**Product:** a floor-mounted six-axis robot arm for gas-shielded arc welding, supplied with feeder and torch.

**Who needs it and why**
- Makers of frames, trailers and farm machinery weld seams up to two metres from the robot. Shorter arms need a travelling track, which costs more than a longer arm.

**Performance**
- Payload 6 kg at the wrist; reach 2,006 mm from the turning axis to the wrist centre
- Load moments at the wrist: 12 N·m about the forearm, 10 N·m about the bend, 6 N·m about the tool axis
- Speed: first three axes 150°/s, next two 300°/s, last 450°/s
- Travel: axis 1 ±150°, axis 2 225° in all, axis 3 175° in all, axis 4 ±160°, axis 5 ±125°, axis 6 ±300°
- Repeatability ±0.1 mm
- Welding at 350 A with 1.2 mm wire; torch lead no longer than 1.5 m, for steady feeding

**Size and mass**
- At most 300 kg with welding gear; lifted by one crane hook
- The last 400 mm before the wrist centre no wider than 160 mm, to enter fixtures

**Must fit**
- Floor: four M16 anchors on a 350 mm square
- Tool face: ISO 9409-1-50-4-M6
- Existing cabinet: three-phase 200 V, 5,200 W of motors in total

**Environment and safety**
- Indoor, two shifts, spatter and grinding dust
- Every axis holds its position without power; welding current must not reach the arm's bearings

**Business**
- 400 a year
- Works cost at most €15,000 without the cabinet
- We have our own machining, sheet-metal, painting and assembly shops, and regular suppliers of castings, forgings, extrusions, mouldings, gears, drives, cables and welding parts

---

## What two metres of reach asks of the joints

The worst holding case is the arm stretched out level. I estimate 33 kg for the lower arm with the reducer parts fixed to it, 37 kg for the elbow with drives and feeder, 15 kg for the forearm and 9 kg for wrist and payload. About J2 that gives (33 × 0.36 + 37 × 0.85 + 15 × 1.4 + 9 × 1.9) × 9.81 = 800 N·m. About J3 it is (37 × 0.09 + 15 × 0.64 + 9 × 1.14) × 9.81 = 230 N·m.

J1 carries no weight torque but must accelerate about 130 kg·m². The floor sees J2's peak torque plus the weight ahead of J1: 3,060 + 94 × 9.81 × 0.185 = 3.2 kN·m. Across the diagonal of the 350 mm square, the worst direction, that is 3.2 ÷ 0.495 = 6.5 kN on one anchor. The arm's inertia, acting at shoulder height, adds to this and must be worked out before anchors are chosen.

## Dividing the reach

J2 stands 185 mm ahead of J1. The lower arm is 760 mm long, and the forearm runs 1,050 mm, offset 150 mm above J3. Stretched: 185 + 760 + √(1,050² + 150²) = 2,006 mm.

The J3 motor could stand on the turret and drive through a parallel link. That would take 7.6 kg × 0.76 m × 9.81 = 57 N·m off J2. But over 175° of travel the link ends 2.5° from dead centre, where 4 % of its lever remains. The motor therefore sits on the elbow, on the J3 axis.

The feeder also rides on the elbow. On the floor it would need a torch lead far over 1.5 m; here the lead is 1,360 mm.

## Motors within 5,200 W

| Axis | Motor | Ratio | Continuous torque | Motor speed at the axis's top speed |
|---|---|---|---|---|
| J1 | 1.5 kW | 129 | 740 N·m | 3,560 rpm at 165°/s |
| J2 | 2 kW | 145.6 | 1,100 N·m | 4,000 rpm at 165°/s |
| J3 | 1.2 kW | 126 | 412 N·m | 3,680 rpm at 175°/s |
| J4 | 300 W | 83 | 39 N·m | 4,860 rpm at 350°/s |
| J5 | 100 W | 80 | 17.9 N·m | 4,530 rpm at 340°/s |
| J6 | 100 W | 50 | 11.2 N·m | 4,390 rpm at 520°/s, with J5 moving |

The large motors allow 4,500 rpm and the small ones 5,000. Rotor and gears add about 35 kg·m² to J1's 130, so its 2,200 N·m peak brings the stretched arm to speed in about 0.22 s (2.88 rad/s ÷ 13 rad/s²).

J1 to J3 use cycloidal reducers with built-in main bearings, so no separate slewing bearing is needed. J4 to J6 use strain wave units. Only J1 and J4 have hollow reducers, because there the cables must pass through the joint. J2 and J3 take simpler solid units, with the harness looping past outside.

## Base, turret and shoulder in iron

These pieces stand still or turn close to J1, so their weight costs little torque. Grey iron, sand cast, gives ribs, cable way and connector box in one piece.

The J1 motor stands beside the axis and drives the hollow reducer through an 88:25 spur pair. A motor on the axis would block the cable way, which is a 46 mm bore in an acetal liner.

Turret table and shoulder are two castings, so that each can be fed in the mould. Six M12 screws at 55 kN and two dowels join them. An M16 thread on the shoulder takes the lifting eye.

## Light links beyond J2

Lower arm, elbow, collar, forearm tube and fork are A356 castings, heat treated at the foundry. Iron would weigh 2.7 times as much; on the lower arm's casting, about 20 kg, that adds some 34 kg. The J4 shaft is ductile iron.

At 400 a year and €15,000, the drives take much of the money. Sand patterns keep tooling low, where steel moulds for this many links would not. Sand casting asks for draft, 3 mm of machining stock and openings that support the cores.

Hardened washers spread the screw loads on the aluminium links. A spigot centres lower arm, forearm tube and fork, and a dowel in a radial slot clocks each of them, so the two fits don't fight.

The forearm tube has a 7 mm wall, and its static bending stress is below 2 MPa; stiffness and casting set that wall. A 6816 bearing in the collar supports the J4 shaft ahead of its reducer. Two sawn blocks on the collar take knocks.

## A wrist that enters fixtures

Wrist motors behind the elbow would need concentric shafts through the forearm, filling the J4 bore that the cables use. Both motors therefore sit inside the fork, 156 and 225 mm behind J5. Their 1.4 kg loads J3 with only 12 N·m.

The web that carries J5's output stands 17 mm from the J6 axis, so a 40 mm square J6 motor won't fit beside it. Set ahead of it, 98 mm of motor and 30 mm of reducer would push the flange past 100 mm from J5. Instead a belt drives a shaft on the J5 axis, and a bevel pair turns the corner. One belt runs down each flank under identical covers, and the width over them is 140 mm. J5 and J6 share motor, reducer size and motor plate.

## Keeping 350 A out of the bearings

The torch bracket is sawn from aluminium angle. It stands on an 8 mm laminate disc, with insulating bushes round its screws and a ceramic dowel. Acetal feet carry the feeder. Between its frame and the torch lead's boot, 61 mm of the brass outlet would be bare and live, and could shock or burn someone. A rubber cover encloses it and closes down on to the terminal's boot. It slides on before the torch lead. Its one opening, 14 mm wide, leaves 4 mm round the gas hose, too little for a finger, and the hose's fitting there is plastic. The torch neck is copper tube, 16 mm outside and 10 mm inside. At its threaded end 88 mm² remains: 350 ÷ 88 = 4 A/mm². A bought shock sensor gives way at 12 N·m.

## Cables, gas and covers

Two sockets at the rear take the cabinet's cables. Through J1 the wires lie loose and greased in a braid: 170° over 286 mm is 595° per metre, so no cable there is thicker than 3 mm. The harness follows a covered channel in the lower arm and runs through J4 to the wrist.

Duct, horn and hatch are slotted, so they come off over the installed harness. Box lid, socket plate, elbow covers and fork covers lie on nitrile gaskets. Flat covers are laser-cut sheet. Welding cable and gas hose hang in a hook behind the feeder.

## Building and servicing it

The J1 reducer is built into the turret and lowered on to the base. Shoulder, J1 motor, J2 drive and lower arm follow. The elbow is built on the bench with both its drives, then bolted on. Collar and J4 shaft go on as a pair, then the tube. The harness is drawn in before the finished wrist closes the tube. Covers and torch come last.

Gauge-pin holes zero each axis. The J5 pulley stands outside its bearing cage, so that belt slips off under the cover. The J3 stop pin is soft steel and bends at 25³ ÷ 6 × 235 = 610 N·m; it is then unscrewed and replaced.

## Check against the brief

- **Reach 2,006 mm:** met.
- **Payload 6 kg:** met by calculation; J2 needs 800 of 1,100 N·m and J3 230 of 412. A load test is still to come.
- **Wrist moments:** met by calculation with 39, 17.9 and 11.2 N·m. The J5 and J6 reducer ratings must be confirmed with the supplier.
- **Speeds:** met by the motor speeds above.
- **Travel:** met for the bare arm: ±170°, 255°, 195°, ±180°, ±140° and ±360°. Missed with the torch on: J5 folds fully only after J6 has turned the torch aside, and programs must keep J4 and J6 together within about 250° to spare the lead. Curing both would take a hollow wrist with a turning current joint, so I ask the buyer: is full travel needed with the torch on, or only for the bare arm?
- **Repeatability:** to be tested. The J1 spur pair has 0.24 mm of backlash, which is 0.24 ÷ 88 ÷ 36.75 × 2,006 = 0.15 mm of lost motion at full reach. That is 0.15 ÷ 2 = ±0.075 mm about the middle, and it doesn't show where a point is always approached from the same side. The reducers' lost motion is still missing here: each arc minute at J1 adds 0.58 mm, so the supplier must state it.
- **350 A and 1.2 mm wire:** to be tested for heating.
- **Torch lead:** met, 1,360 mm between its end boots and 1,440 mm with them. Its tightest bend is 110 mm where 120 is usual: it must be re-routed with the 60 mm of length left, or the lead's maker must allow it.
- **Mass:** met by estimate, about 260 of 300 kg; the first arm is to be weighed. The M16 thread takes one lifting eye, which carries 700 kg in line (DIN 580).
- **Width:** met, 140 mm.
- **Floor, tool face, 200 V and 5,200 W:** met, with four 18 mm holes on a 350 mm square, four M6 on a 50 mm circle, and 200 V motors of 1.5 + 2 + 1.2 + 0.3 + 2 × 0.1 = 5.2 kW. The feeder's 60 W on 24 V is extra; the buyer must say whether it counts.
- **Holding without power:** all six motors have spring-closed brakes; to be tested.
- **Insulation:** to be tested on each arm. The cover of the feeder's outlet must be on during the 350 A heating test.
- **Spatter and dust:** to be tested.
- **Two shifts:** not shown; the life of reducers, belts and cables has to be calculated.
- **Cost:** not costed; prices and shop hours must be added up before release. Sand castings, shared wrist parts, solid reducers at J2 and J3 and sawn stock serve it.

Other weak spots stay open. The J1 cables run close to their twist limit of about 600° per metre; J1 must be held to ±150°, which needs only 524°, or the cable's maker must confirm 595°. The large reducer seats have 0.04 mm of play, less than milling scatters, so each is gauged and corrected. The neck wall beside its thread is 2 mm; its stress in a crash is still to be calculated. The fork's screws can be reached only with an L-key, so the scallops there must be made longer and wider for a torque wrench, and some cut edges need filing by hand.

## Before release

The buyer's answer on wrist travel must come first. The model that follows doesn't have the hollow wrist that full travel with the torch on would take.

design.py (build123d, millimetres) builds the pieces and their assembly, and ends with product, the parts list, where each made piece names the folder of its shop programs. Its other words: bodies: what moves as one, the first standing still; joins: how the copies of a body hold; joints: a tree, each at 0 in the pose drawn; after: joints that move first; couples: gears, screws, belts and cables; order: each copy with the way it comes from, and how far; show: about six seconds of the product at work; stands: false if it is held, hung or bolted down; mounted: what a wall, door or bench holds; yearly: how many are made in a year; spec: the ratings, loads, sizes and flows of such a product; drives: what moves each axis; tools: tool points with their payload; harnesses: wires and cables with their ends, holds and runs, cut to length. Part 1 of 6:

FILE: design.py
"""Six-axis arc welding robot, long arm: 6 kg at the wrist, 2,006 mm reach."""

import math
from collections import namedtuple
from functools import cache

from build123d import *


# ================================================================ ways of stating a size
# Outlines and holes lie across an axis: (y, z) across X, (x, z) across Y, (x, y) across Z. A level is the coordinate along it.
Cut = namedtuple("Cut", "kind size at top floor cored lead", defaults=(0, 0))
Motor = namedtuple("Motor", "square corners length brake encoder flange pilot pilot_h pcd screw count shaft shaft_l")
Cycloidal = namedtuple("Cycloidal", "flange body length flange_from flange_to pcd count screw out out_pcd out_count out_screw")
StrainWave = namedtuple("StrainWave", "flange body length flange_from flange_to pcd count screw out proud out_pcd out_count shaft")
Belt = namedtuple("Belt", "pitch width back land groove depth tooth")
Bearing = namedtuple("Bearing", "bore outside width grip")  # grip: by how much one ring is tight; the other ring slides on its seat
Clip = namedtuple("Clip", "d screw run arc")
CENTRE = ((0, 0),)
PITCH = {3: 0.5, 4: 0.7, 5: 0.8, 6: 1, 8: 1.25, 10: 1.5, 12: 1.75, 16: 2, 18: 1}  # coarse, but for the gas nozzle
CLEAR = {3: 3.4, 4: 4.5, 5: 5.5, 6: 6.6, 8: 9, 10: 11, 12: 13.5}
CAP_HEAD = {3: (5.5, 2.5), 4: (7, 3), 5: (8.5, 4), 6: (10, 5), 8: (13, 6), 10: (16, 8), 12: (18, 10)}  # ISO 4762: head, key


def polar(radius, angle, centre=(0, 0)):
    return centre[0] + radius * math.cos(math.radians(angle)), centre[1] + radius * math.sin(math.radians(angle))


def ring(pcd, count, start=0, centre=(0, 0)):
    return [polar(pcd / 2, start + 360 * k / count, centre) for k in range(count)]


def grid(us, vs):
    return [(u, v) for u in us for v in vs]


def oblong(u0, u1, v0, v1, radius=0):
    """An outline is a list of corners (u, v, radius), anticlockwise."""
    return [(u0, v0, radius), (u1, v0, radius), (u1, v1, radius), (u0, v1, radius)]


def swung(corners, angle):
    """An outline turned about the origin."""
    return [(*polar(v, angle + 90, polar(u, angle)), radius) for u, v, radius in corners]


def faced(corners, top, floor):
    """An open face, cut from the level of its stock to its own."""
    return Cut("face", corners, CENTRE, top, floor)


def pocket(corners, top, floor, cored=0):
    return Cut("pocket", corners, CENTRE, top, floor, cored)


def trimmed(corners, top, floor):
    """What is cut away beside an open wall; the last two corners lie in the air."""
    return Cut("wall", corners, CENTRE, top, floor)


def recess(d, top, floor, cored=0, at=CENTRE):
    return Cut("recess", d, at, top, floor, cored)


def seat(d, top, floor, cored=0, at=CENTRE, lead=0.8):
    """An H7 bore with a lead-in."""
    return Cut("seat", d, at, top, floor, cored, lead)


def mouth(d, top, floor, at=CENTRE, lead=0.8):
    """The lead-in of a seat that is bored from its other end."""
    return Cut("mouth", d, at, top, floor, 0, lead)


def drilled(d, at, top, floor):
    return Cut("drill", d, at, top, floor)


def sunk(d, at, top, floor):
    return Cut("counterbore", d, at, top, floor)


def reamed(d, at, top, floor):
    return Cut("ream", d, at, top, floor)


def tapped(m, at, top, floor, pitch=None):
    return Cut("tap", (m, pitch or PITCH[m]), at, top, floor)


# ================================================================ axes and pose
SHOULDER = (185, 525)  # J2, forward of J1 and above the floor
ARM_LENGTH, ELBOW_OFFSET, FOREARM_LENGTH, FLANGE_FACE = 760, 150, 1050, 100
ARM_LEAN, WRIST_BEND = 35.5, 80
FEED_TILT, FEED_HEIGHT = 10, 292
FLOOR = Location()
ARM = Pos(SHOULDER[0], 0, SHOULDER[1]) * Rot(0, -ARM_LEAN, 0)
ELBOW = ARM * Pos(0, 0, ARM_LENGTH)
FORE = ELBOW * Pos(0, 0, ELBOW_OFFSET)
WRIST = FORE * Pos(FOREARM_LENGTH, 0, 0) * Rot(0, WRIST_BEND, 0)
FEED_ON_ELBOW = Pos(0, 0, FEED_HEIGHT) * Rot(0, -FEED_TILT, 0)
FEED = ELBOW * FEED_ON_ELBOW
COVER_SHEET = 2
GASKET, GASKET_GAP = 1, 0.8  # the covers over plugs, board and belts lie on nitrile gaskets, squeezed by a fifth
DRAFT, STOCK = 1.2, 3  # machining stock; the castings' upright walls get draft
SLIP, TIGHT = 0.04, 0.05  # on the diameter: play of a spigot; a press fit
PIN_GRIP, RING_PLAY = 0.012, 0.01  # on the diameter: a dowel of m6 in H7; a bearing ring that slides
SHOULDER_DOWEL, LINK_DOWEL, FLANGE_DOWEL, OUTPUT_DOWEL, HOUSING_DOWEL, NOSE_DOWEL = (10, 24), (8, 16), (5, 12), (4, 10), (3, 10), (3, 16)  # ISO 8734
SLOT_LENGTH, SLOT_CORNER = 1.4, 0.45  # of a dowel's slot, in diameters
WASHER = {4: (4.3, 9, 0.8), 6: (6.4, 12, 1.6), 8: (8.4, 16, 1.6), 10: (10.5, 20, 2), 12: (13, 24, 2.5)}  # ISO 7089, 300 HV
# Each axis is zeroed with a gauge pin through two holes that then lie in line: J1 ahead, the lower arm upright, the forearm square to it, the wrist straight
ZERO_PIN, J4_ZERO_PIN, WRIST_ZERO_PIN = 8, 5, 3
STOP_PIN, STOP_SLEEVE, SLEEVE_STRETCH = 25, (32, 35), 0.6  # the stop pins of J1 and J3, and their urethane sleeves

# ================================================================ bought drive units
MOTOR_1 = Motor(130, 164, 160, 32, 30, 12, 110, 5, 145, 8, 4, 22, 45)  # 1.5 kW
MOTOR_2, MOTOR_3 = MOTOR_1._replace(length=206), MOTOR_1._replace(length=150)  # 2 kW, 1.2 kW
MOTOR_4 = Motor(60, 80, 125, 28, 24, 6.5, 50, 3, 70, 5, 4, 14, 34)  # 300 W
MOTOR_5 = Motor(40, 54, 98, 24, 18, 6, 30, 2.5, 46, 4, 2, 8, 22.5)  # 100 W, J5 and J6
PLUG_SPREAD, PLUG_RISE, PLUG_MOUTH = 22, 17, 16  # angled sockets on the large motors
KEY_W, KEY_L, KEY_AT, KEY_DEPTH, HUB_KEY_DEPTH = 6, 28, 27, 3.5, 2.8  # DIN 6885 A 6 x 6 x 28
SHAFT_COLLAR = (25, 7)  # the shoulder on the large motors' shafts
MOTOR_SEAL = (SHAFT_COLLAR[0], 40, 7)  # the large motors are ordered with this lip seal, which keeps the reducers' grease from windings and brake
REDUCER_1 = Cycloidal(250, 199, 74, 34, 56, 233, 16, 10, 160, 122, 8, 12)
REDUCER_2 = Cycloidal(221, 186, 80, 33, 53, 204, 16, 10, 160, 130, 12, 12)
REDUCER_3 = Cycloidal(159, 133, 65, 30, 46, 147, 16, 6, 112, 82, 9, 10)
REDUCER_4 = StrainWave(115, 90, 48.5, 12, 21, 102, 12, 4, 76, 4, 57, 12, 35)  # size 25, hollow
REDUCER_5 = StrainWave(74, 58, 30, 22, 27, 66, 8, 3, 42, 2.5, 24, 8, 15)  # size 20, flat, J5 and J6
OUTPUT_DOWEL_AT, *OUTPUT_SCREWS = ring(REDUCER_5.out_pcd, REDUCER_5.out_count)  # seven screws carry 48 N m or more by friction; J5's dowel, in a reamed hole, another 40
HOUSING_DOWEL_WAY, HOUSING_RECESS, J5_TURN = 45, (22, 1.5), 180 / REDUCER_5.count
J4_BORE, J4_INPUT, J4_INPUT_PCD, J4_INPUT_END = 29, 42, 35.5, 54.5
HTD_3, HTD_5 = Belt(3, 6, 0.8, 0.38, 1.9, 1.25, (1.8, 1.17)), Belt(5, 9, 1.1, 0.57, 3.2, 2.2, (3.05, 2.06))
GROOVE_FLARE, GROOVE_TIP = 6, 0.5  # ISO 13050 H5M
WRIST_TEETH, J5_BELT, J6_BELT = 24, 384, 522
J4_RING_TEETH, J4_MOTOR_TEETH, J4_BELT, J4_CENTRES = 40, 24, 350, 94.14
MITRE_MODULE, MITRE_TEETH, MITRE_BACK, MITRE_SCREW = 1.25, 20, 22.5, 18.5
MESH_TURN = 180 / MITRE_TEETH - WRIST_BEND  # brings a gap of one mitre gear to a tooth of the other
B6814, B6816, B6810 = Bearing(70, 90, 10, 0.016), Bearing(80, 100, 10, 0.016), Bearing(50, 65, 7, 0.016)
B6201, B6800, B698, MR148 = Bearing(12, 32, 10, 0.01), Bearing(10, 19, 5, 0.008), Bearing(8, 19, 6, 0.008), Bearing(8, 14, 4, 0.01)
B6002, NOSE_BEARING_AT = Bearing(15, 32, 9, 0.01), 30.1  # from the J6 output's face: the front one of the J6 input shaft's two bearings, 0.1 clear of the reducer
PILOT_BEARING_AT, CAGE_BEARING_AT, J5_PULLEY_AT = 11, 29, 35  # from the J5 output's face
J5_INPUT = ((0, PILOT_BEARING_AT), (MR148.bore - RING_PLAY, PILOT_BEARING_AT + MR148.width), (9.8, 16.5), (15, 28), (12.5, CAGE_BEARING_AT),
            (B6800.bore + B6800.grip, J5_PULLEY_AT), (8 - RING_PLAY, 44.5))
J6_INPUT = ((0, 16.5), (15, 29), (18, NOSE_BEARING_AT), (B6002.bore + B6002.grip, NOSE_BEARING_AT + B6002.width), (14.9, 52.5), (B6201.bore + B6201.grip, 63.5), (8, 76))
J5_FLAT, J6_FLAT = (37, 44.5), (64, 76)
TRUNK, ARM_BUNDLE, BRANCH = Clip(21, 16, 8.1, 300), Clip(15, 14.5, 6.7, 293), Clip(10, 13, 5.3, 285)  # rubber-lined P-clips, about 1 under their bundles
CELL_CLIP = Clip(18, 15, 7.4, 297)
CLIP_BAND, CLIP_LINER, CLIP_WIDTH, CLIP_LEGS = 0.8, 1.5, 12, 1.8
TRUNK_SHEET, TRUNK_WIDTH, TRUNK_HEEL, TRUNK_END, TRUNK_SCREWS = 4, 46, -8, 10, grid((0,), (-14, 14))  # the brackets of the trunk's two clips


def carrier_dowel(r, start=0, centre=(0, 0)):
    """The dowel hole of a cycloidal carrier lies between its first two screws."""
    return [polar(r.out_pcd / 2, start + 180 / r.out_count, centre)]


def dowel_slot(d, at, top, floor, centre=(0, 0)):
    """A piece is centred by its spigot, or by its first dowel. This dowel only clocks it, in a slot that points at that centre"""
    length, width, corner, radius = SLOT_LENGTH * d, d + SLIP, SLOT_CORNER * d, math.dist(at, centre)
    slot = swung(oblong(radius - length / 2, radius + length / 2, -width / 2, width / 2, corner), math.degrees(math.atan2(at[1] - centre[1], at[0] - centre[0])))
    return pocket([(centre[0] + u, centre[1] + v, r) for u, v, r in slot], top, floor)


# ================================================================ base
ANCHORS, ANCHOR_HOLE, ANCHOR_SPOT = grid((-175, 175), (-175, 175)), 18, 32  # four M16 anchors
FOOT, FOOT_TOP, ANCHOR_TOP, BASE_PARTING = oblong(-195, 195, -198, 198, 21), 22, 27, 12
DATUM_X, DATUM_Y, FRONT_PAD, SIDE_PADS = 201, -203, (-55, 95), [(-140, -80), (30, 90)]  # milled with the foot and left bare; the base is pushed on three pins of the floor plate by them
DATUM_PADS = [*(oblong(*pad, DATUM_Y - STOCK, -180, 3) for pad in SIDE_PADS), oblong(180, DATUM_X + STOCK, *FRONT_PAD, 3)]
ANCHOR_RIB = [(185, 15, 0), (226, 15, 0), (226, 25, 0), (185, 44, 0)]
DRUM, DRUM_TOP, WELL = 388, 160, 364
DECK_BOSS, DECK_BOSS_D, DECK_RIM = (44, 68), 184, (58, 76)  # the deck is a shallow cone, 25 thick at its boss and 18 at the drum
DECK_LOW, DECK_FLAT_R, DECK_RIBS, DECK_RIB_T = 66, 105, 6, 16
DECK_RIB = [(80, 42, 0), (184, 14, 0), (184, 60, 0), (80, 60, 0)]
J1_STOP_WAY, J1_STOP_R, J1_ZERO_WAY, J1_ZERO_R = 45, 160, 30, 186.5
BASE_STOP, BASE_STOP_TOP = [(146, -9, 3), (167, -9, 8), (186, -28, 0), (186, 28, 0), (167, 9, 8), (146, 9, 3)], 117
BOX_REAR, BOX_HALF, BOX_TOP, BOX_WALL = -315, 140, 140, 8
BOX_HATCH, TUNNEL = oblong(-301, -251, -100, 36, 6), oblong(-60, 60, 20, 57, 8)
BOX_RIB, BOX_PAD, BOX_PAD_FACE = oblong(-172, -152, -147, 147, 3), oblong(-26, 62, 62, 88, 6), -198
J1_OUTPUT = 64  # level of the J1 reducer's output face
SLEEVE_D, SLEEVE_RING_AT = 60, 53
SLEEVE = [(26, 46, 1.5), (SLEEVE_D / 2 + TIGHT / 2, 46, 1), (SLEEVE_D / 2 + TIGHT / 2, 60), (35, 60, 0.5), (35, 62, 0.5),
          (SLEEVE_D / 2, 62), (SLEEVE_D / 2, 203, 1), (26, 203, 1.5)]  # turned outlines: radius, level, chamfer
J1_LINER = [(23, 44, 1.5), (25.8, 44, 0.5), (25.8, 184), (26.05, 187), (26.05, 203), (29, 203), (29, 205, 0.5), (23, 205, 2)]  # keeps the trunk off the steel
PLATE_SCREWS, PLATE_T = grid((-126, -42, 42, 126), (25, 126)), 4
SOCKET_PLATE, BOX_MOUTH, PLATE_FACE = oblong(-135, 135, 15, 136, 4), oblong(-119, 119, 32, 119, 10), BOX_REAR - GASKET_GAP - PLATE_T
SOCKETS, SOCKET_SPANS, SOCKET_SCREW = [(-25, 75), (80, 75)], (130, 70), 4  # bulkhead housings 24B and 6B, M4 on 32 x 130 and 32 x 70
SOCKET_SCREWS, SOCKET_DEPTH, SOCKET_TURNS = {span: grid((-16, 16), (-span / 2, span / 2)) for span in SOCKET_SPANS}, 12, (90, 0)
SOCKET_THREADS = [polar(v, turn + 90, polar(u, turn, at)) for at, span, turn in zip(SOCKETS, SOCKET_SPANS, SOCKET_TURNS) for u, v in SOCKET_SCREWS[span]]
LID, LID_TOP, LID_SEAT, LID_SCREWS = oblong(BOX_REAR, -237, -137, 137, 6), 186, 181, grid((-293, -259), (-125, 125))
LID_RIM, LID_LAND, LID_WINDOW = BOX_TOP + GASKET_GAP, -231, oblong(-309, -243, -114, 114, 6)  # the lid's land is cast proud and milled
BOARD_AT, BOARD, BOARD_T, BOARD_HOLES, STANDOFF = (-276, -32), (60, 160), 1.6, grid((-22, 22), (-75, 75)), 12
CELL_AT, EARTH_AT, BASE_BRACKET_AT, BASE_BRACKET = (-284, 92), (46, 74), 74, (24, 46)  # earth screw and clip bracket are reached through the box
J1_DRAIN, J1_DRAIN_R, J1_DRAIN_SEAT = (0, 53), 39, 190.5  # the J1 grease leaves under the reducer, by a stepped gallery in a broad rib to the far side
GALLERY, GALLERY_STEP, DRAIN_RIB_T = 8, 104, 26
BOX_LID_CUTS = {"-Z": [faced(oblong(-318, -234, -139, 139), BOX_TOP - 2, LID_RIM), drilled(CLEAR[5], LID_SCREWS, LID_RIM, LID_SEAT + 1)],
                "+Z": [sunk(10, LID_SCREWS, LID_TOP, LID_SEAT)]}
BASE_CUTS = {
    "-Z": [faced(oblong(-201, DATUM_X + STOCK, DATUM_Y - STOCK, 198), -STOCK, 0), recess(150, DECK_BOSS[0] - STOCK, DECK_BOSS[0], 50),
           *(pocket(oblong(rear - 12, front + 12, DATUM_Y - 24, DATUM_Y, 10.5), 0, FOOT_TOP) for rear, front in SIDE_PADS),
           pocket(oblong(DATUM_X, DATUM_X + 24, FRONT_PAD[0] - 12, FRONT_PAD[1] + 12, 10.5), 0, FOOT_TOP),
           drilled(ANCHOR_HOLE, ANCHORS, 0, ANCHOR_TOP + 2), drilled(CLEAR[12], ring(REDUCER_1.out_pcd, 8, 22.5), *DECK_BOSS)],
    "+Z": [recess(DRUM + 4, DRUM_TOP + STOCK, DRUM_TOP, WELL), pocket(oblong(BOX_REAR - 10, LID_LAND + 4, -BOX_HALF - 4, BOX_HALF + 4, 10.5), BOX_TOP + STOCK, BOX_TOP),
           pocket(swung(oblong(J1_ZERO_R - 12, J1_ZERO_R + 12, -ZERO_PIN / 2, ZERO_PIN / 2, 3.2), J1_ZERO_WAY), DRUM_TOP, DRUM_TOP - 6),
           seat(REDUCER_1.out, DECK_BOSS[1], J1_OUTPUT, 50), recess(88, J1_OUTPUT, 60, 50), seat(SLEEVE_D, 60, DECK_BOSS[0] - 1, 50),
           dowel_slot(LINK_DOWEL[0], *carrier_dowel(REDUCER_1, 22.5), J1_OUTPUT, J1_OUTPUT - 9), sunk(GALLERY + 1, [(0, J1_DRAIN_R)], 60, J1_DRAIN[1] - 5),
           sunk(ANCHOR_SPOT, ANCHORS, ANCHOR_TOP + 2, ANCHOR_TOP), tapped(5, [*LID_SCREWS, (CELL_AT[0], CELL_AT[1] - CELL_CLIP.screw)], BOX_TOP, 129),
           tapped(3, [(BOARD_AT[0] + x, BOARD_AT[1] + y) for x, y in BOARD_HOLES], BOX_TOP, 130)],
    "-X": [faced(oblong(-BOX_HALF - 3, BOX_HALF + 3, BASE_PARTING, BOX_TOP), BOX_REAR - 6, BOX_REAR), tapped(5, PLATE_SCREWS, BOX_REAR, BOX_REAR + 14),
           pocket(oblong(-32, 68, 57, 93, 10.5), BOX_PAD_FACE - STOCK, BOX_PAD_FACE),
           tapped(5, [EARTH_AT, *((y, BASE_BRACKET_AT) for _, y in TRUNK_SCREWS)], BOX_PAD_FACE, BOX_PAD_FACE + 10)],
    "+Y": [sunk(24, [J1_DRAIN], DRUM / 2, J1_DRAIN_SEAT), sunk(14.5, [J1_DRAIN], J1_DRAIN_SEAT, GALLERY_STEP),
           tapped(16, [J1_DRAIN], J1_DRAIN_SEAT, J1_DRAIN_SEAT - 13, 1.5)]}

# ================================================================ turret
DISC, DISC_BOTTOM, TURRET_PARTING, TABLE_TOP = 432, 166, 191, 204
DUCT_FACE, DUCT_INNER, COVER_WALL = -200, -57, 5
TABLE = [(-200, -198, 5), (131, -198, 5), (166, -157, 5), (166, -50, 0), (166, 100, 60), (80, 196, 20), (52, 208, 10), (-160, 208, 20),
         (-190, 130, 20), (-190, -52, 0), (-200, -58, 3)]
J1_MODULE, J1_GEAR_TEETH, J1_PINION_TEETH, BACKLASH = 2, 88, 25, 0.12
J1_MOTOR_WAY, J1_MOTOR_SEAT = 120, 186
J1_MOTOR_AT = polar(J1_MODULE * (J1_GEAR_TEETH + J1_PINION_TEETH) / 2, J1_MOTOR_WAY)
J1_MOTOR_BOLTS = ring(MOTOR_1.pcd, 4, J1_MOTOR_WAY + 45, J1_MOTOR_AT)
J1_CASE_FACE, J1_GEAR_AT, GEAR_WIDTH, GEAR_BORE, GEAR_SCREWS = J1_OUTPUT + REDUCER_1.flange_to, 143, 18, 73, ring(90, 6)
J1_BEARING_AT, GEAR_ROOF, J1_CORED = 168, 164, 70
CARRIER_BEARING_AT = 44  # from the J1 output's face: the centre gear stands on this lower bearing, and its upper one floats in the turret
J1_SEAL, J1_SEAL_AT, J1_SEAL_MOUTH, J1_SEAL_STOP = (SLEEVE_D, 80, 8), 192, 202.5, 75  # pressed in from above, past a lead-in and on to a shoulder
# The J1 stop pin hangs from the table and meets the base's lug at 171 degrees each way; a crash at speed bends it, and it is drawn out upward
J1_STOP_AT, J1_ZERO_AT, STOP_SOCKET, STOP_SEAT, STOP_END = polar(J1_STOP_R, J1_STOP_WAY), polar(J1_ZERO_R, J1_ZERO_WAY), 34, 202, 84
J1_STOP = [(0, STOP_END), (STOP_PIN / 2, STOP_END, 1), (STOP_PIN / 2, DISC_BOTTOM - 6), (STOP_SOCKET / 2 - SLIP / 2, DISC_BOTTOM + 2), (STOP_SOCKET / 2 - SLIP / 2, STOP_SEAT),
           (27, STOP_SEAT, 0.5), (27, STOP_SEAT + 4, 0.5), (0, STOP_SEAT + 4)]
STOP_SCREWS = ring(44, 2)
J1_STOP_CUTS = {"+Z": [drilled(CLEAR[5], STOP_SCREWS, STOP_SEAT + 4, STOP_SEAT)]}
J1_GEAR_CUTS = {"+Z": [sunk(11, GEAR_SCREWS, GEAR_WIDTH, 11), sunk(CLEAR[6], GEAR_SCREWS, 11, -0.5)]}
PINION_TEETH_TO, PINION_HUB, PINION_LENGTH = 22.5, 38, 38.5
SHOULDER_R, SHOULDER_NEAR, SHOULDER_JOINT, SHOULDER_FAR = 126, -55, -5, 50
ZERO_PAD, ZERO_PAD_FACE, J2_ZERO = oblong(124, 176, 625, 655, 4), -45, (-51, 120)
LIFT_AT = (150, -22)  # for an M16 eye bolt; the robot hangs upright from it with the arm folded forward
J2_POST, J2_POST_D, J2_POST_TOP = (-170, -82), 40, 295  # carries the rear buffer of J2 through the duct's roof
NECK = [(*SHOULDER, SHOULDER_R), (83, 150, 26), (140, 150, 26)]  # circles that the outline runs round
NECK_ROOM = [(40, 228, 0), (182, 228, 10), (240, 388, 10), (40, 372, 0)]
NECK_PANEL = [(130, 285, 4), (172, 262, 4), (206, 358, 4), (142, 360, 4)]
STOP_LUG, J2_BUFFER_AT, J2_BUFFER_SEAT = [(195, 256, 0), (232, 256, 4), (256, 284, 4), (256, 312, 4), (195, 312, 0)], (-98, 220), 178
# The shoulder is a casting of its own, dowelled to the table; six M12 at 55 kN keep the joint shut under J2's peak torque
SHOULDER_FOOT, SHOULDER_SEAT, FOOT_NEAR, FOOT_FAR, POST_NEAR = 206, 234, -86, 79, -121
SHOULDER_FLANGE, BUFFER_POST = (oblong(*span, 195, SHOULDER_SEAT + 5, 3) for span in ((60, 176), (140, J2_BUFFER_SEAT + 5)))
SHOULDER_SOLE = [(-130, SHOULDER_FOOT - 2, 0), (SHOULDER_JOINT, SHOULDER_FOOT - 5, 0), (120, SHOULDER_FOOT - 2, 0), (120, 700, 0), (-130, 700, 0)]  # as cast
SHOULDER_PAD = [(56, FOOT_NEAR - 2, 4), (138, FOOT_NEAR - 2, 4), (138, POST_NEAR, 4), (176, POST_NEAR, 4), (176, -57, 4), (189, -57, 4), (189, 50, 4), (177, 50, 4),
                (177, FOOT_FAR + 2, 4), (56, FOOT_FAR + 2, 4)]
J1_ZERO_LAND = oblong(145, 174, 70, 105, 8)
SHOULDER_SCREWS, SHOULDER_DOWELS = grid((74, 112, 150), (-71, 64)), grid((80, 165), (SHOULDER_JOINT,))
J2_OUTPUT, J2_WALL = -85, 27
J2_CASE_FACE = J2_OUTPUT + REDUCER_2.flange_to
DUCT_SCREWS, HOOD_SCREWS = grid((-175, -27, 120), (197.5,)), [(-15, -67), (-135, -67), (66, 113), (66, 182)]
TABLE_CLIP, J2_CLIP = (-40, -140), (88, 150)
J1_GREASE, J1_GREASE_SEAT, J2_GREASE = (J1_MOTOR_AT[0], 174), 204, polar(90, 90, SHOULDER)  # each reducer has a port on either side
TIE_HEEL, TIE_FOOT, TIE_HEIGHT, TIE_WIDTH, TIE_SHEET, TIE_PITCH = -5, 33, 72, 20, 3, 10  # the tie bracket, from its two screws
TABLE_BRACKET, TABLE_BRACKET_R, TABLE_BRACKET_WAY, TABLE_PAD, TABLE_PAD_TOP = (38, 130), 58, 200, oblong(46, 70, -23, 23, 4), 206
TABLE_BRACKET_AT = polar(TABLE_BRACKET_R, TABLE_BRACKET_WAY)
TURRET_CUTS = {
    "-Z": [recess(306, J1_CASE_FACE - STOCK, J1_CASE_FACE, 180), seat(REDUCER_1.body, J1_CASE_FACE, 140, 186),
           seat(B6814.outside + RING_PLAY, GEAR_ROOF, J1_BEARING_AT + B6814.width + 0.5, 68),
           recess(80, J1_BEARING_AT + B6814.width + 0.5, J1_SEAL_AT - 5, 68), recess(J1_SEAL_STOP, J1_SEAL_AT - 5, J1_SEAL_AT + 1, 68),
           tapped(10, ring(REDUCER_1.pcd, 16, 11.25 + J1_MOTOR_WAY)[1:-1], J1_CASE_FACE, 141), reamed(ZERO_PIN, [J1_ZERO_AT], DISC_BOTTOM, TABLE_TOP + 1)],
    "+Z": [pocket([(*p, 12) for p in ring(188, 4, J1_MOTOR_WAY + 45, J1_MOTOR_AT)], TABLE_TOP, J1_MOTOR_SEAT),
           recess(88, TABLE_TOP, J1_SEAL_MOUTH, 68), seat(J1_SEAL[1], J1_SEAL_MOUTH, J1_SEAL_AT, 68, lead=1.2),
           pocket(oblong(50, 195, POST_NEAR - 6, FOOT_FAR + 8, 10.5), SHOULDER_FOOT + STOCK, SHOULDER_FOOT), tapped(12, SHOULDER_SCREWS, SHOULDER_FOOT, SHOULDER_FOOT - 26),
           reamed(SHOULDER_DOWEL[0], SHOULDER_DOWELS, SHOULDER_FOOT, SHOULDER_FOOT - SHOULDER_DOWEL[1] / 2),
           seat(MOTOR_1.pilot, J1_MOTOR_SEAT, J1_MOTOR_SEAT - 6, 58, [J1_MOTOR_AT]), recess(56, TABLE_TOP, STOP_SEAT, 0, [J1_STOP_AT]),
           tapped(8, J1_MOTOR_BOLTS, J1_MOTOR_SEAT, 171), tapped(6, HOOD_SCREWS, TABLE_TOP, 192),
           seat(STOP_SOCKET, STOP_SEAT, DISC_BOTTOM - 1, 0, [J1_STOP_AT]), tapped(5, [(J1_STOP_AT[0] + x, J1_STOP_AT[1] + y) for x, y in STOP_SCREWS], STOP_SEAT, 192),
           recess(J2_POST_D + 4, J2_POST_TOP + STOCK, J2_POST_TOP, 0, [J2_POST]), tapped(8, [J2_POST], J2_POST_TOP, J2_POST_TOP - 15),
           tapped(5, [(J2_CLIP[0], J2_CLIP[1] + BRANCH.screw), (TABLE_CLIP[0], TABLE_CLIP[1] - ARM_BUNDLE.screw)], TABLE_TOP, 193),
           pocket(swung(oblong(41, 75, -28, 28, 10.5), TABLE_BRACKET_WAY), TABLE_PAD_TOP + STOCK, TABLE_PAD_TOP),
           tapped(5, [polar(v, TABLE_BRACKET_WAY + 90, TABLE_BRACKET_AT) for _, v in TRUNK_SCREWS], TABLE_PAD_TOP, 196),
           pocket(oblong(-40, 40, DISC / 2 - 1, 240, 10.5), TURRET_PARTING, DISC_BOTTOM - 1)],  # the last: the gate's land
    "-Y": [pocket(oblong(-225, 160, TURRET_PARTING - 2, 215, 10.5), -DISC / 2, DUCT_FACE + COVER_WALL), tapped(5, DUCT_SCREWS, DUCT_FACE + COVER_WALL, -182)],
    "+Y": [sunk(16, [J1_GREASE], DISC / 2 - 4, J1_GREASE_SEAT), drilled(9, [J1_GREASE], J1_GREASE_SEAT, J1_MOTOR_AT[1] + 29),
           tapped(10, [J1_GREASE], J1_GREASE_SEAT, J1_GREASE_SEAT - 10, 1)]}
SHOULDER_CUTS = {
    "-Z": [faced(oblong(55, 193, POST_NEAR, FOOT_FAR), SHOULDER_FOOT - 6, SHOULDER_FOOT), drilled(CLEAR[12], SHOULDER_SCREWS, SHOULDER_FOOT, SHOULDER_SEAT + 4),
           reamed(SHOULDER_DOWEL[0], SHOULDER_DOWELS[:1], SHOULDER_FOOT, SHOULDER_FOOT + SHOULDER_DOWEL[1] / 2 + 1),
           dowel_slot(SHOULDER_DOWEL[0], SHOULDER_DOWELS[1], SHOULDER_FOOT, SHOULDER_FOOT + SHOULDER_DOWEL[1] / 2 + 1, SHOULDER_DOWELS[0])],
    "-Y": [recess(226, SHOULDER_NEAR, J2_CASE_FACE, 176, [SHOULDER]), seat(REDUCER_2.body, J2_CASE_FACE, 3, 176, [SHOULDER]),
           seat(MOTOR_2.pilot, J2_WALL, SHOULDER_FAR + 1, 100, [SHOULDER], 0), tapped(10, ring(REDUCER_2.pcd, 16, 11.25, SHOULDER), J2_CASE_FACE, -14),
           reamed(ZERO_PIN, [(SHOULDER[0] + J2_ZERO[0], SHOULDER[1] + J2_ZERO[1])], ZERO_PAD_FACE, ZERO_PAD_FACE + 10),
           pocket(oblong(48, 195, SHOULDER_SEAT, SHOULDER_SEAT + 24, 10.5), POST_NEAR, SHOULDER_NEAR - 3)],
    "+Y": [recess(206, SHOULDER_FAR + STOCK, SHOULDER_FAR, 100, [SHOULDER]), mouth(MOTOR_2.pilot, SHOULDER_FAR, J2_WALL, [SHOULDER]),
           tapped(8, ring(MOTOR_2.pcd, 4, 45, SHOULDER), SHOULDER_FAR, 35), tapped(10, [J2_GREASE], SHOULDER_FAR, J2_WALL - 3, 1),
           pocket(oblong(48, 195, SHOULDER_SEAT, SHOULDER_SEAT + 24, 10.5), FOOT_FAR, SHOULDER_FAR + 1)],
    "+X": [recess(42, J2_BUFFER_SEAT + 4, J2_BUFFER_SEAT, 0, [J2_BUFFER_AT]), tapped(8, [J2_BUFFER_AT], J2_BUFFER_SEAT, 163)],
    "+Z": [tapped(16, [LIFT_AT], ZERO_PAD[2][1], ZERO_PAD[2][1] - 27)]}

HOOD_PLAN = [(-185, -55, 12), (53, -55, 12), (53, 205, 12), (-157, 205, 20), (-185, 130, 20)]
HOOD_SIDE = [(-240, 190, 0), (70, 190, 0), (70, 394, 0), (-35, 394, 20), (-92, 354, 20), (-240, 354, 0)]
HOOD_LEDGE, HOOD_LEDGE_Z = oblong(-224, -160, -42, 115, 12), (314, 358)
HOOD_WINDOW, HOOD_NOTCH = oblong(-120, -36, 150, 310, 15), oblong(130, 162, 150, 232, 10)
LUG_TOP, LUG_STOCK, HOOD_SEATS = 212, 2, [oblong(-148, -2, -80, -59), oblong(58, 79, 100, 195)]  # the screws' seats are cast proud and milled
HOOD_CUTS = {"-Z": [faced(oblong(-186, 78, -79, 206), TABLE_TOP - STOCK, TABLE_TOP), drilled(CLEAR[6], HOOD_SCREWS, TABLE_TOP, LUG_TOP + LUG_STOCK)]}
DUCT_RIDGE, DUCT_SLOPE, DUCT_BOTTOM = (28, 329), 29, 191.5
DUCT_SIDE = [(-212, 150, 0), (178, 150, 0), (178, DUCT_RIDGE[1] - 150 * math.tan(math.radians(DUCT_SLOPE)), 12), (*DUCT_RIDGE, 12),
             (-45, 329, 12), (-75, 319, 0), (-212, 295, 12)]
DUCT_PLAN = [(-230, -230, 0), (112, -230, 0), (200, -130, 0), (200, -30, 0), (-230, -30, 0)]
DUCT_BOSS, DUCT_NOTCH = oblong(-76, -38, 278, 312, 10), oblong(-124, -40, 180, 240, 3)
DUCT_GAP = oblong(J2_POST[0] - 23, J2_POST[0] + 23, J2_POST[1] - 23, -30, 10.5)  # round the rear buffer
DUCT_ROOF = Pos(DUCT_RIDGE[0], 0, DUCT_RIDGE[1]) * Rot(0, DUCT_SLOPE, 0)
DUCT_EXIT, BUSH_D, BUSH_NECK, BUSH_LIP = (78, -140), 28, 9, 31  # on the sloping roof
SLOT, SLOT_BED, SLOT_PAD = 17, -3, -13  # duct and horn are slotted, so that they come off over the harness
SLOT_PLATE, SLOT_PLATE_T, SLOT_SCREWS = oblong(58, 98, -122.5, -58, 2), 4, grid((63, 93), (-70.5,))
SLOT_BAR, SLOT_BAR_T = oblong(30, 112, -83, -58), 8
SLOT_BAR_CUTS = {"+Z": [drilled(CLEAR[4], SLOT_SCREWS, SLOT_BAR_T, 0)]}
DUCT_CUTS = {
    "-Y": [drilled(CLEAR[5], DUCT_SCREWS, DUCT_FACE, DUCT_FACE + COVER_WALL)], "+Z": [pocket(DUCT_GAP, 308, 290)],
    ("+Z", DUCT_ROOF): [pocket(oblong(57.5, 98.5, -160, -45, 8.5), 0, SLOT_BED), recess(BUSH_D, SLOT_BED, SLOT_PAD - 1, 0, [DUCT_EXIT]),
                        pocket(oblong(DUCT_EXIT[0] - SLOT / 2, DUCT_EXIT[0] + SLOT / 2, DUCT_EXIT[1], -45, 5.2), SLOT_BED, SLOT_PAD - 1),
                        tapped(4, SLOT_SCREWS, SLOT_BED, SLOT_PAD - 1)]}

# ================================================================ lower arm: z from J2 to J3
J3_AT = (0, ARM_LENGTH)
ARM_OUTLINE = [(0, 0, 103), (110, 125, -60), (350, 470, -300), (*J3_AT, 91), (74, 500, 200), (58, 160, 200)]
ARM_POCKET = [(0, 0, 88), (108, 128, -78), (350, 470, -320), (*J3_AT, 66), (74, 500, 180), (58, 160, 180)]
ARM_PARTING, ARM_FACE, CHANNEL_FLOOR, COVER_SPAN = -63, -158, -128, (140, 590)
ARM_OUTER = [(ARM_PARTING + 5, -130, 0), (ARM_PARTING + 5, 880, 0), (-73, 880, 0), (-73, 730, 120), (ARM_FACE - STOCK, 598, 30),
             (ARM_FACE - STOCK, 132, 25), (-124, 66, 60), (-124, -130, 0)]
ARM_INNER = [(-80, -130, 0), (-60, -130, 0), (-60, 525, 150), (11, 690, 60), (11, 880, 0), (-80, 880, 0)]
ARM_FLOOR = [(-180, -110, 0), (-118, -110, 0), (-118, 132, 8), (CHANNEL_FLOOR, 144, 8), (CHANNEL_FLOOR, 590, 8), (-82, 600, 10),
             (-38, 705, 60), (-38, 860, 0), (-180, 860, 0)]
ARM_CORE = [(-131, 150, 15), (40, 150, 15), (40, 575, 15), (-104, 575, 15), (-118, 500, 100)]
ARM_CORE_Y, ARM_WINDOWS, ARM_WINDOW_D = (-119, -67), grid((-45,), (240, 365, 490)), 64
ARM_CLIPS, ARM_WAYS = [(-35, 160), (-45, 303), (-55, 428), (-62, 570)], [oblong(-75, 5, 120, 170), oblong(-95, -30, 560, 620)]
ARM_COVER_SCREWS = [(34, 165), (34, 365), (46, 578), (-126, 165), (-116.5, 365), (-101, 578)]
J2_SKIRT, J2_PLATE, J2_LEDGE, J2_CAP = 242, -101, -116, 168
J3_OUTPUT, J3_PLATE, J3_LEDGE, J3_CAP, J3_CAP_HOLE = -12, -23, -36, 118, 34
J2_CAP_SCREWS, J3_CAP_SCREWS = ring(160, 3, 105), ring(110, 3, 100, J3_AT)
ARM_LUG, ARM_LUG_Y = [(40, 215, 0), (76, 288, 5), (62, 300, 5), (40, 300, 0)], -115
J3_BUFFER_AT, J3_BUFFER_SEAT = (-97, 548), 62
ARM_PILOT, J2_PLUG_SEAT, J3_PLUG_SEAT, J3_ZERO = 5, -111, -31, 90
J2_SCREWS, J3_SCREWS = ring(REDUCER_2.out_pcd, REDUCER_2.out_count), ring(REDUCER_3.out_pcd, REDUCER_3.out_count, 0, J3_AT)
J2_DOWEL, J3_DOWEL = (carrier_dowel(r, -360 / r.out_count, at) for r, at in ((REDUCER_2, (0, 0)), (REDUCER_3, J3_AT)))
# The elbow's rear flank meets the J3 stop pin at 117 degrees back. The soft pin bends at 610 N m, with 120 MPa at most in its socket, and is then unscrewed
J3_STOP_AT, J3_STOP_FACE, J3_STOP_FLOOR, J3_STOP_END = (-12, 620), -12, -59, 47
J3_STOP = [(0, J3_STOP_FLOOR + 1), ((STOP_SOCKET - SLIP) / 2, J3_STOP_FLOOR + 1, 1), ((STOP_SOCKET - SLIP) / 2, J3_STOP_FACE), (27, J3_STOP_FACE, 0.5), (27, J3_STOP_FACE + 4, 0.5),
           (15, J3_STOP_FACE + 4), (STOP_PIN / 2, J3_STOP_FACE + 7), (STOP_PIN / 2, J3_STOP_END, 1), (0, J3_STOP_END)]
J3_STOP_CUTS = {"-Z": [drilled(CLEAR[5], STOP_SCREWS, J3_STOP_FACE, J3_STOP_FACE + 4)]}
HOLLOW_RIB = [(-72, 592, 0), (-58, 592, 0), (-38, 708, 3), (-52, 716, 3)]
ARM_EARTH_AT, ARM_EARTH_SEAT = (4, 405), -132
ARM_CUTS = {
    "+Y": [*(feature for r, level, at, dowel in ((REDUCER_2, J2_OUTPUT, CENTRE, J2_DOWEL), (REDUCER_3, J3_OUTPUT, [J3_AT], J3_DOWEL)) for feature in (
               recess(r.body + 6, level + ARM_PILOT + STOCK, level + ARM_PILOT, r.out - 12, at), seat(r.out, level + ARM_PILOT, level, 0, at, 0.5),
               dowel_slot(LINK_DOWEL[0], *dowel, level, level - 8.5, *at))),
           drilled(CLEAR[12], J2_SCREWS, J2_OUTPUT, J2_LEDGE - STOCK), drilled(CLEAR[10], J3_SCREWS, J3_OUTPUT, J3_LEDGE - STOCK),
           recess(58, -4, J3_STOP_FACE, 0, [J3_STOP_AT]), seat(STOP_SOCKET, J3_STOP_FACE, J3_STOP_FLOOR, 0, [J3_STOP_AT]),
           tapped(5, [(J3_STOP_AT[0] + x, J3_STOP_AT[1] + z) for x, z in STOP_SCREWS], J3_STOP_FACE, J3_STOP_FACE - 14),
           recess(19, 8, -3, 0, [(0, ARM_LENGTH - J3_ZERO)]), reamed(ZERO_PIN, [(0, ARM_LENGTH - J3_ZERO)], -3, -57),
           reamed(ZERO_PIN, [J2_ZERO], ARM_INNER[1][0], -120),
           pocket(oblong(-166, -140.5, 120, 200, 10.5), ARM_PARTING + 3, ARM_PARTING - 13)],  # the last: the gate's land
    "-Y": [faced(oblong(-145, 70, 120, 610), ARM_FACE - STOCK, ARM_FACE),
           recess(J2_CAP + 1, -119, J2_LEDGE), recess(WASHER[12][1] + 2, J2_LEDGE, J2_PLATE, 0, J2_SCREWS), recess(16, J2_LEDGE, J2_PLUG_SEAT),
           recess(J3_CAP + 1, -44, J3_LEDGE, 0, [J3_AT]), recess(WASHER[10][1] + 3, J3_LEDGE, J3_PLATE, 0, J3_SCREWS), recess(16, J3_LEDGE, J3_PLUG_SEAT, 0, [J3_AT]),
           tapped(4, ARM_COVER_SCREWS, ARM_FACE, -148), tapped(3, J2_CAP_SCREWS, J2_LEDGE, -108), tapped(3, J3_CAP_SCREWS, J3_LEDGE, -27),
           tapped(5, [(x + ARM_BUNDLE.screw, z) for x, z in ARM_CLIPS], CHANNEL_FLOOR, -117),
           recess(29, ARM_EARTH_SEAT - 2, ARM_EARTH_SEAT, 0, [ARM_EARTH_AT]), tapped(5, [ARM_EARTH_AT], ARM_EARTH_SEAT, -117),
           tapped(10, CENTRE, J2_PLUG_SEAT, J2_OUTPUT + 3, 1), tapped(10, [J3_AT], J3_PLUG_SEAT, J3_OUTPUT + 3, 1)],
    "+X": [recess(38, J3_BUFFER_SEAT + STOCK, J3_BUFFER_SEAT, 0, [J3_BUFFER_AT]), tapped(8, [J3_BUFFER_AT], J3_BUFFER_SEAT, 48)]}

# ================================================================ elbow: origin on J3, x along the forearm
ELBOW_NEAR, ELBOW_FAR, CASE_SIDE, CASE_FRONT, ELBOW_WALL = 15, 95, -105, 250, 8
ELBOW_BODY = [(0, 0, 98), (160, 90, 26), (160, 180, 20), (10, 180, 20), (-84, 85, 20)]
ELBOW_ROOM = [(115, 20, 10), (170, 90, 0), (170, 190, 0), (8, 190, 12), (-72, 104, 10), (55, 90, 40)]
ELBOW_LUG, ELBOW_BOSS, ELBOW_BOSS_D, ELBOW_BOSS_FACE = [(30, -85, 0), (48, -110, 4), (68, -98, 4), (58, -68, 0)], (24, 114), 22, 3
CASE = [(149, 55, 16), (256, 55, 16), (256, 292, 16), (125, 292, 16), (107, 128, 16)]
CASE_ROOM = [(157, 68, 10), (236, 68, 10), (236, 280, 10), (185, 280, 10), (185, 191, 4), (127, 191, 6), (120, 131, 10)]
CASE_WINDOW = [(161, 82, 10), (222, 82, 10), (222, 186, 10), (135, 186, 10), (131, 135, 10)]
J4_MOTOR_SEAT, J4_MOTOR_AT, J4_PLATE = 175, (0, ELBOW_OFFSET + J4_CENTRES), (92, 64, 6)
MOTOR_BAY = [(90, 201, 0), (J4_MOTOR_SEAT + 2, 201, 5), (J4_MOTOR_SEAT + 2, 216, 0), (J4_MOTOR_SEAT - STOCK, 224, 0), (J4_MOTOR_SEAT - STOCK, 340, 0), (90, 340, 0)]
MOTOR_BAY_SIDE = -54
J4_PLATE_SCREWS = grid((-38, 38), (-20, 20))
FAR_WINDOW, FAR_COVER, FAR_SCREWS = oblong(52, 148, 104, 176, 12), oblong(36, 164, 88, 192, 8), grid((44, 100, 156), (96, 184))
GROMMET_AT, GROMMET, J3_GREASE, J3_GREASE_SEAT = (78, 120), (25, 12), (65, 0), -94
FEED_PAD, FEED_SCREWS, FEED_SHEET = oblong(177, 219, -50, -1, 3), grid((188, 208), (-8, 24)), 4
SIDE_SCREWS = [(234, 72), (238, 175), (234, 277), (140, 277), (128, 200), (120, 134)]
GUARD_WAY, GUARD_IN, GUARD_OUT, GUARD_FOOT, GUARD_HOLES = -37.5, 75, 97, (45, 145), [(82, 58), (82, 132)]  # the guard of the J3 motor: x square to its wall
GUARD_SHEET, GUARD_WALL = 3, [(145, -7, 0), (-25, -7, 3), (0, -78, 6), (80, -78, 10), (145, -30, 6)]
GUARD_SCREWS = [polar(math.hypot(*p), math.degrees(math.atan2(p[1], p[0])) + GUARD_WAY) for p in GUARD_HOLES]
COLLAR_PCD, J4_AT, FRONT_PANEL = 142, (0, ELBOW_OFFSET), oblong(-92, 80, 246, 280, 10.5)
J3_CASE_FACE, SIDE_FACE, HATCH_FACE = J3_OUTPUT + REDUCER_3.flange_to, CASE_SIDE - GASKET_GAP, ELBOW_FAR + GASKET_GAP
COLLAR_DOWEL_WAY = 30  # clocks the collar, which carries the zeroing hole of J4

ELBOW_CUTS = {
    "+Y": [faced(oblong(-105, 256, -100, 96), ELBOW_FAR + STOCK, ELBOW_FAR), mouth(MOTOR_3.pilot, ELBOW_FAR, 80), tapped(8, ring(MOTOR_3.pcd, 4, 100), ELBOW_FAR, 79)],
    ("+Y", FLOOR): [faced(oblong(-105, 256, 96, 292), ELBOW_FAR + STOCK, ELBOW_FAR), tapped(4, FAR_SCREWS + GUARD_SCREWS, ELBOW_FAR, 84)],
    "-Y": [faced(oblong(107, 256, 55, 292), CASE_SIDE - STOCK, CASE_SIDE), tapped(4, SIDE_SCREWS, CASE_SIDE, -96),
           recess(162, ELBOW_NEAR, J3_CASE_FACE, 124), seat(REDUCER_3.body, J3_CASE_FACE, 55, 124),
           seat(MOTOR_3.pilot, 80, ELBOW_FAR + 1, 102, lead=0), tapped(6, ring(REDUCER_3.pcd, 16, 11.25), J3_CASE_FACE, 50),
           reamed(ZERO_PIN, [(0, -J3_ZERO)], ELBOW_NEAR, ELBOW_NEAR + 10)],
    "+X": [faced(oblong(CASE_SIDE, ELBOW_FAR, 55, 295), 256, CASE_FRONT), seat(REDUCER_4.body, CASE_FRONT, 235, 82, [J4_AT]),
           tapped(4, ring(REDUCER_4.pcd, 12, 15, J4_AT), CASE_FRONT, 241), tapped(8, ring(COLLAR_PCD, 6, 0, J4_AT), CASE_FRONT, 233),
           reamed(FLANGE_DOWEL[0], [polar(COLLAR_PCD / 2, COLLAR_DOWEL_WAY, J4_AT)], CASE_FRONT, CASE_FRONT - 6), pocket(FRONT_PANEL, CASE_FRONT, CASE_FRONT - 2)],
    "-X": [pocket(oblong(-53, 110, 217.5, 305, 10.5), J4_MOTOR_SEAT - STOCK, J4_MOTOR_SEAT), recess(56, J4_MOTOR_SEAT, 186, 0, [J4_MOTOR_AT]),
           tapped(5, [(y, J4_MOTOR_AT[1] + z) for y, z in J4_PLATE_SCREWS], J4_MOTOR_SEAT, 187),
           sunk(16, [J3_GREASE], -98, J3_GREASE_SEAT), tapped(10, [J3_GREASE], J3_GREASE_SEAT, -60, 1)],
    ("+Z", FEED_ON_ELBOW): [faced(oblong(177, 219, -38, 38), -1, -FEED_SHEET), tapped(8, FEED_SCREWS, -FEED_SHEET, -23)]}
J3_MOTOR_WAY = 55
SIDE_PANEL, PANEL_TOP = [(160, 76, 12), (226, 76, 12), (214, 268, 12), (150, 274, 12), (134, 142, 12)], -117
HORN_MOUTH, HORN_WAY, HORN_LENGTH, HORN_AXIS, HORN_TOP = (143, 90), 50, 62, -131, -152
HORN_BAND = (14, 2)
HORN_PLUG = 8  # foam that shuts the horn's slot, between the lips of its bush
ELBOW_TIE = (157, 178)
SIDE_COVER_CUTS = {"+Y": [faced(oblong(107, 256, 55, 292), CASE_SIDE + STOCK, SIDE_FACE), drilled(CLEAR[4], SIDE_SCREWS, SIDE_FACE, -112),
                          tapped(4, ring(TIE_PITCH, 2, 0, ELBOW_TIE), SIDE_FACE, -114)]}

# ================================================================ J4 and forearm: x along J4, from above J3
J4_OUTPUT, J4_BELT_AT = CASE_FRONT + REDUCER_4.flange_to, 197
J4_SEAT_R, J4_JOURNAL_R, J4_LEAD_R, J4_SEAL = (B6816.outside + RING_PLAY) / 2, (B6816.bore + B6816.grip) / 2, 39.75, (85, 100, 9)
COLLAR_FRONT, J4_BEARING_AT, TUBE_REAR, TUBE_FRONT = 352, 328, 368, 655
COLLAR = [(REDUCER_4.flange / 2, CASE_FRONT, 0.5), (91, CASE_FRONT, 1), (91, 272, 1.5), (88.5, 272), (88.5, 284, 1.5), (86, 284), (86, COLLAR_FRONT, 2),
          (J4_SEAT_R, COLLAR_FRONT, 1), (J4_SEAT_R, 318), (REDUCER_4.flange / 2, 305)]  # its pilot on the reducer and its bearing seat are bored in one chucking
COLLAR_SEAT, COLLAR_SCREWS, COLLAR_DOWEL = 305, ring(COLLAR_PCD, 6), [polar(COLLAR_PCD / 2, COLLAR_DOWEL_WAY)]
TUBE_SCREWS, FORK_SCREWS = ring(152, 6, 30), ring(120, 6, 30)
J4_ZERO, TUBE_DOWEL, FORK_DOWEL = [polar(76, 15)], [polar(76, 195)], [(60, 0)]
COLLAR_BLOCK, COLLAR_BLOCK_T, COLLAR_FLAT, BLOCK_SCREWS, BLOCK_SEAT = oblong(270, 306, -20, 20), 16, 83, grid((279, 297), (0,)), 10
COLLAR_BLOCK_CUTS = {"+Z": [sunk(10, BLOCK_SCREWS, COLLAR_BLOCK_T, BLOCK_SEAT), drilled(CLEAR[5], BLOCK_SCREWS, BLOCK_SEAT, 0)]}
COLLAR_CUTS = {"+X": [sunk(WASHER[8][1] + 1, COLLAR_SCREWS, COLLAR_FRONT, COLLAR_SEAT), reamed(J4_ZERO_PIN, J4_ZERO, COLLAR_FRONT, COLLAR_FRONT - 10)],
               "-X": [drilled(CLEAR[8], COLLAR_SCREWS, CASE_FRONT, COLLAR_SEAT), reamed(FLANGE_DOWEL[0], COLLAR_DOWEL, CASE_FRONT, CASE_FRONT + 7),
                      *(pocket(oblong(*sorted((s * 88, s * 113)), -38, 38, 10.5), CASE_FRONT, 285) for s in (1, -1))],
               **{side: [pocket(oblong(269, 307, -50, 50, 10.5), s * 91, s * COLLAR_FLAT), tapped(5, BLOCK_SCREWS, s * COLLAR_FLAT, s * 72)] for side, s in (("+Z", 1), ("-Z", -1))}}
SHAFT_FLOOR, SHAFT_BORE, SHAFT_PILOT, LINER_D = J4_OUTPUT + 8, 68, 100, 26
J4_SHAFT = [(REDUCER_4.out / 2, J4_OUTPUT - 2.5, 0.5), (J4_LEAD_R, J4_OUTPUT - 2.5, 0.5), (J4_LEAD_R, J4_BEARING_AT - 3), (J4_JOURNAL_R, J4_BEARING_AT - 1),
            (J4_JOURNAL_R, J4_BEARING_AT + B6816.width), (J4_SEAL[0] / 2, J4_BEARING_AT + B6816.width, 1), (J4_SEAL[0] / 2, COLLAR_FRONT + 1), (89, COLLAR_FRONT + 1, 2),
            (89, TUBE_REAR, 3), (SHAFT_PILOT / 2, TUBE_REAR, 0.8), (SHAFT_PILOT / 2, TUBE_REAR - 5), (SHAFT_BORE / 2, TUBE_REAR - 5, 1),
            (SHAFT_BORE / 2, SHAFT_FLOOR), (LINER_D / 2, SHAFT_FLOOR, 0.5), (LINER_D / 2, J4_OUTPUT), (REDUCER_4.out / 2, J4_OUTPUT)]
J4_SHAFT_CUTS = {"-X": [drilled(CLEAR[4], ring(REDUCER_4.out_pcd, 12), J4_OUTPUT, SHAFT_FLOOR)],
                 "+X": [tapped(6, TUBE_SCREWS, TUBE_REAR, COLLAR_FRONT - 1), drilled(WASHER[8][1] + 1, COLLAR_SCREWS, TUBE_REAR, COLLAR_FRONT + 1),  # the collar's screws pass these
                        reamed(J4_ZERO_PIN, J4_ZERO, TUBE_REAR, COLLAR_FRONT), reamed(FLANGE_DOWEL[0], TUBE_DOWEL, TUBE_REAR, TUBE_REAR - 6)]}
LINER = [(10, 187, 1), (LINER_D / 2 - 0.2, 187, 0.5), (LINER_D / 2 - 0.2, J4_OUTPUT - 5), (LINER_D / 2 + 0.35, J4_OUTPUT - 1.5), (LINER_D / 2 + 0.35, SHAFT_FLOOR),
         (15.5, SHAFT_FLOOR), (15.5, SHAFT_FLOOR + 4, 0.5), (10, SHAFT_FLOOR + 4, 1.5)]
LINER_NECK = (LINER_D, J4_OUTPUT - 0.2, SHAFT_FLOOR)  # leaves a barb behind the shaft's floor
RING_R = J4_RING_TEETH * HTD_5.pitch / (2 * math.pi) - HTD_5.land
RING_SEAT = J4_OUTPUT - J4_INPUT_END
RING_PULLEY = [(22, J4_BELT_AT - 6, 0.5), (RING_R, J4_BELT_AT - 6, 0.4), (RING_R, J4_BELT_AT + 6, 0.4), (26, J4_BELT_AT + 6), (26, RING_SEAT + 3, 0.5),
               (J4_INPUT / 2, RING_SEAT + 3, 0.5), (J4_INPUT / 2, RING_SEAT), (J4_BORE / 2, RING_SEAT), (J4_BORE / 2, RING_SEAT - 6), (22, RING_SEAT - 6)]
RING_PULLEY_CUTS = {"+X": [drilled(CLEAR[3], ring(J4_INPUT_PCD, 6), RING_SEAT, RING_SEAT - 6)]}
TUBE_R, TUBE_FLANGE_FRONT, FORK_PILOT, TUBE_SPIGOT_R = 66, 380, 104, (SHAFT_PILOT - SLIP) / 2
TUBE_INSIDE = [(46, 636), (59, 622), (59, 400), (42, 382)]  # as cored
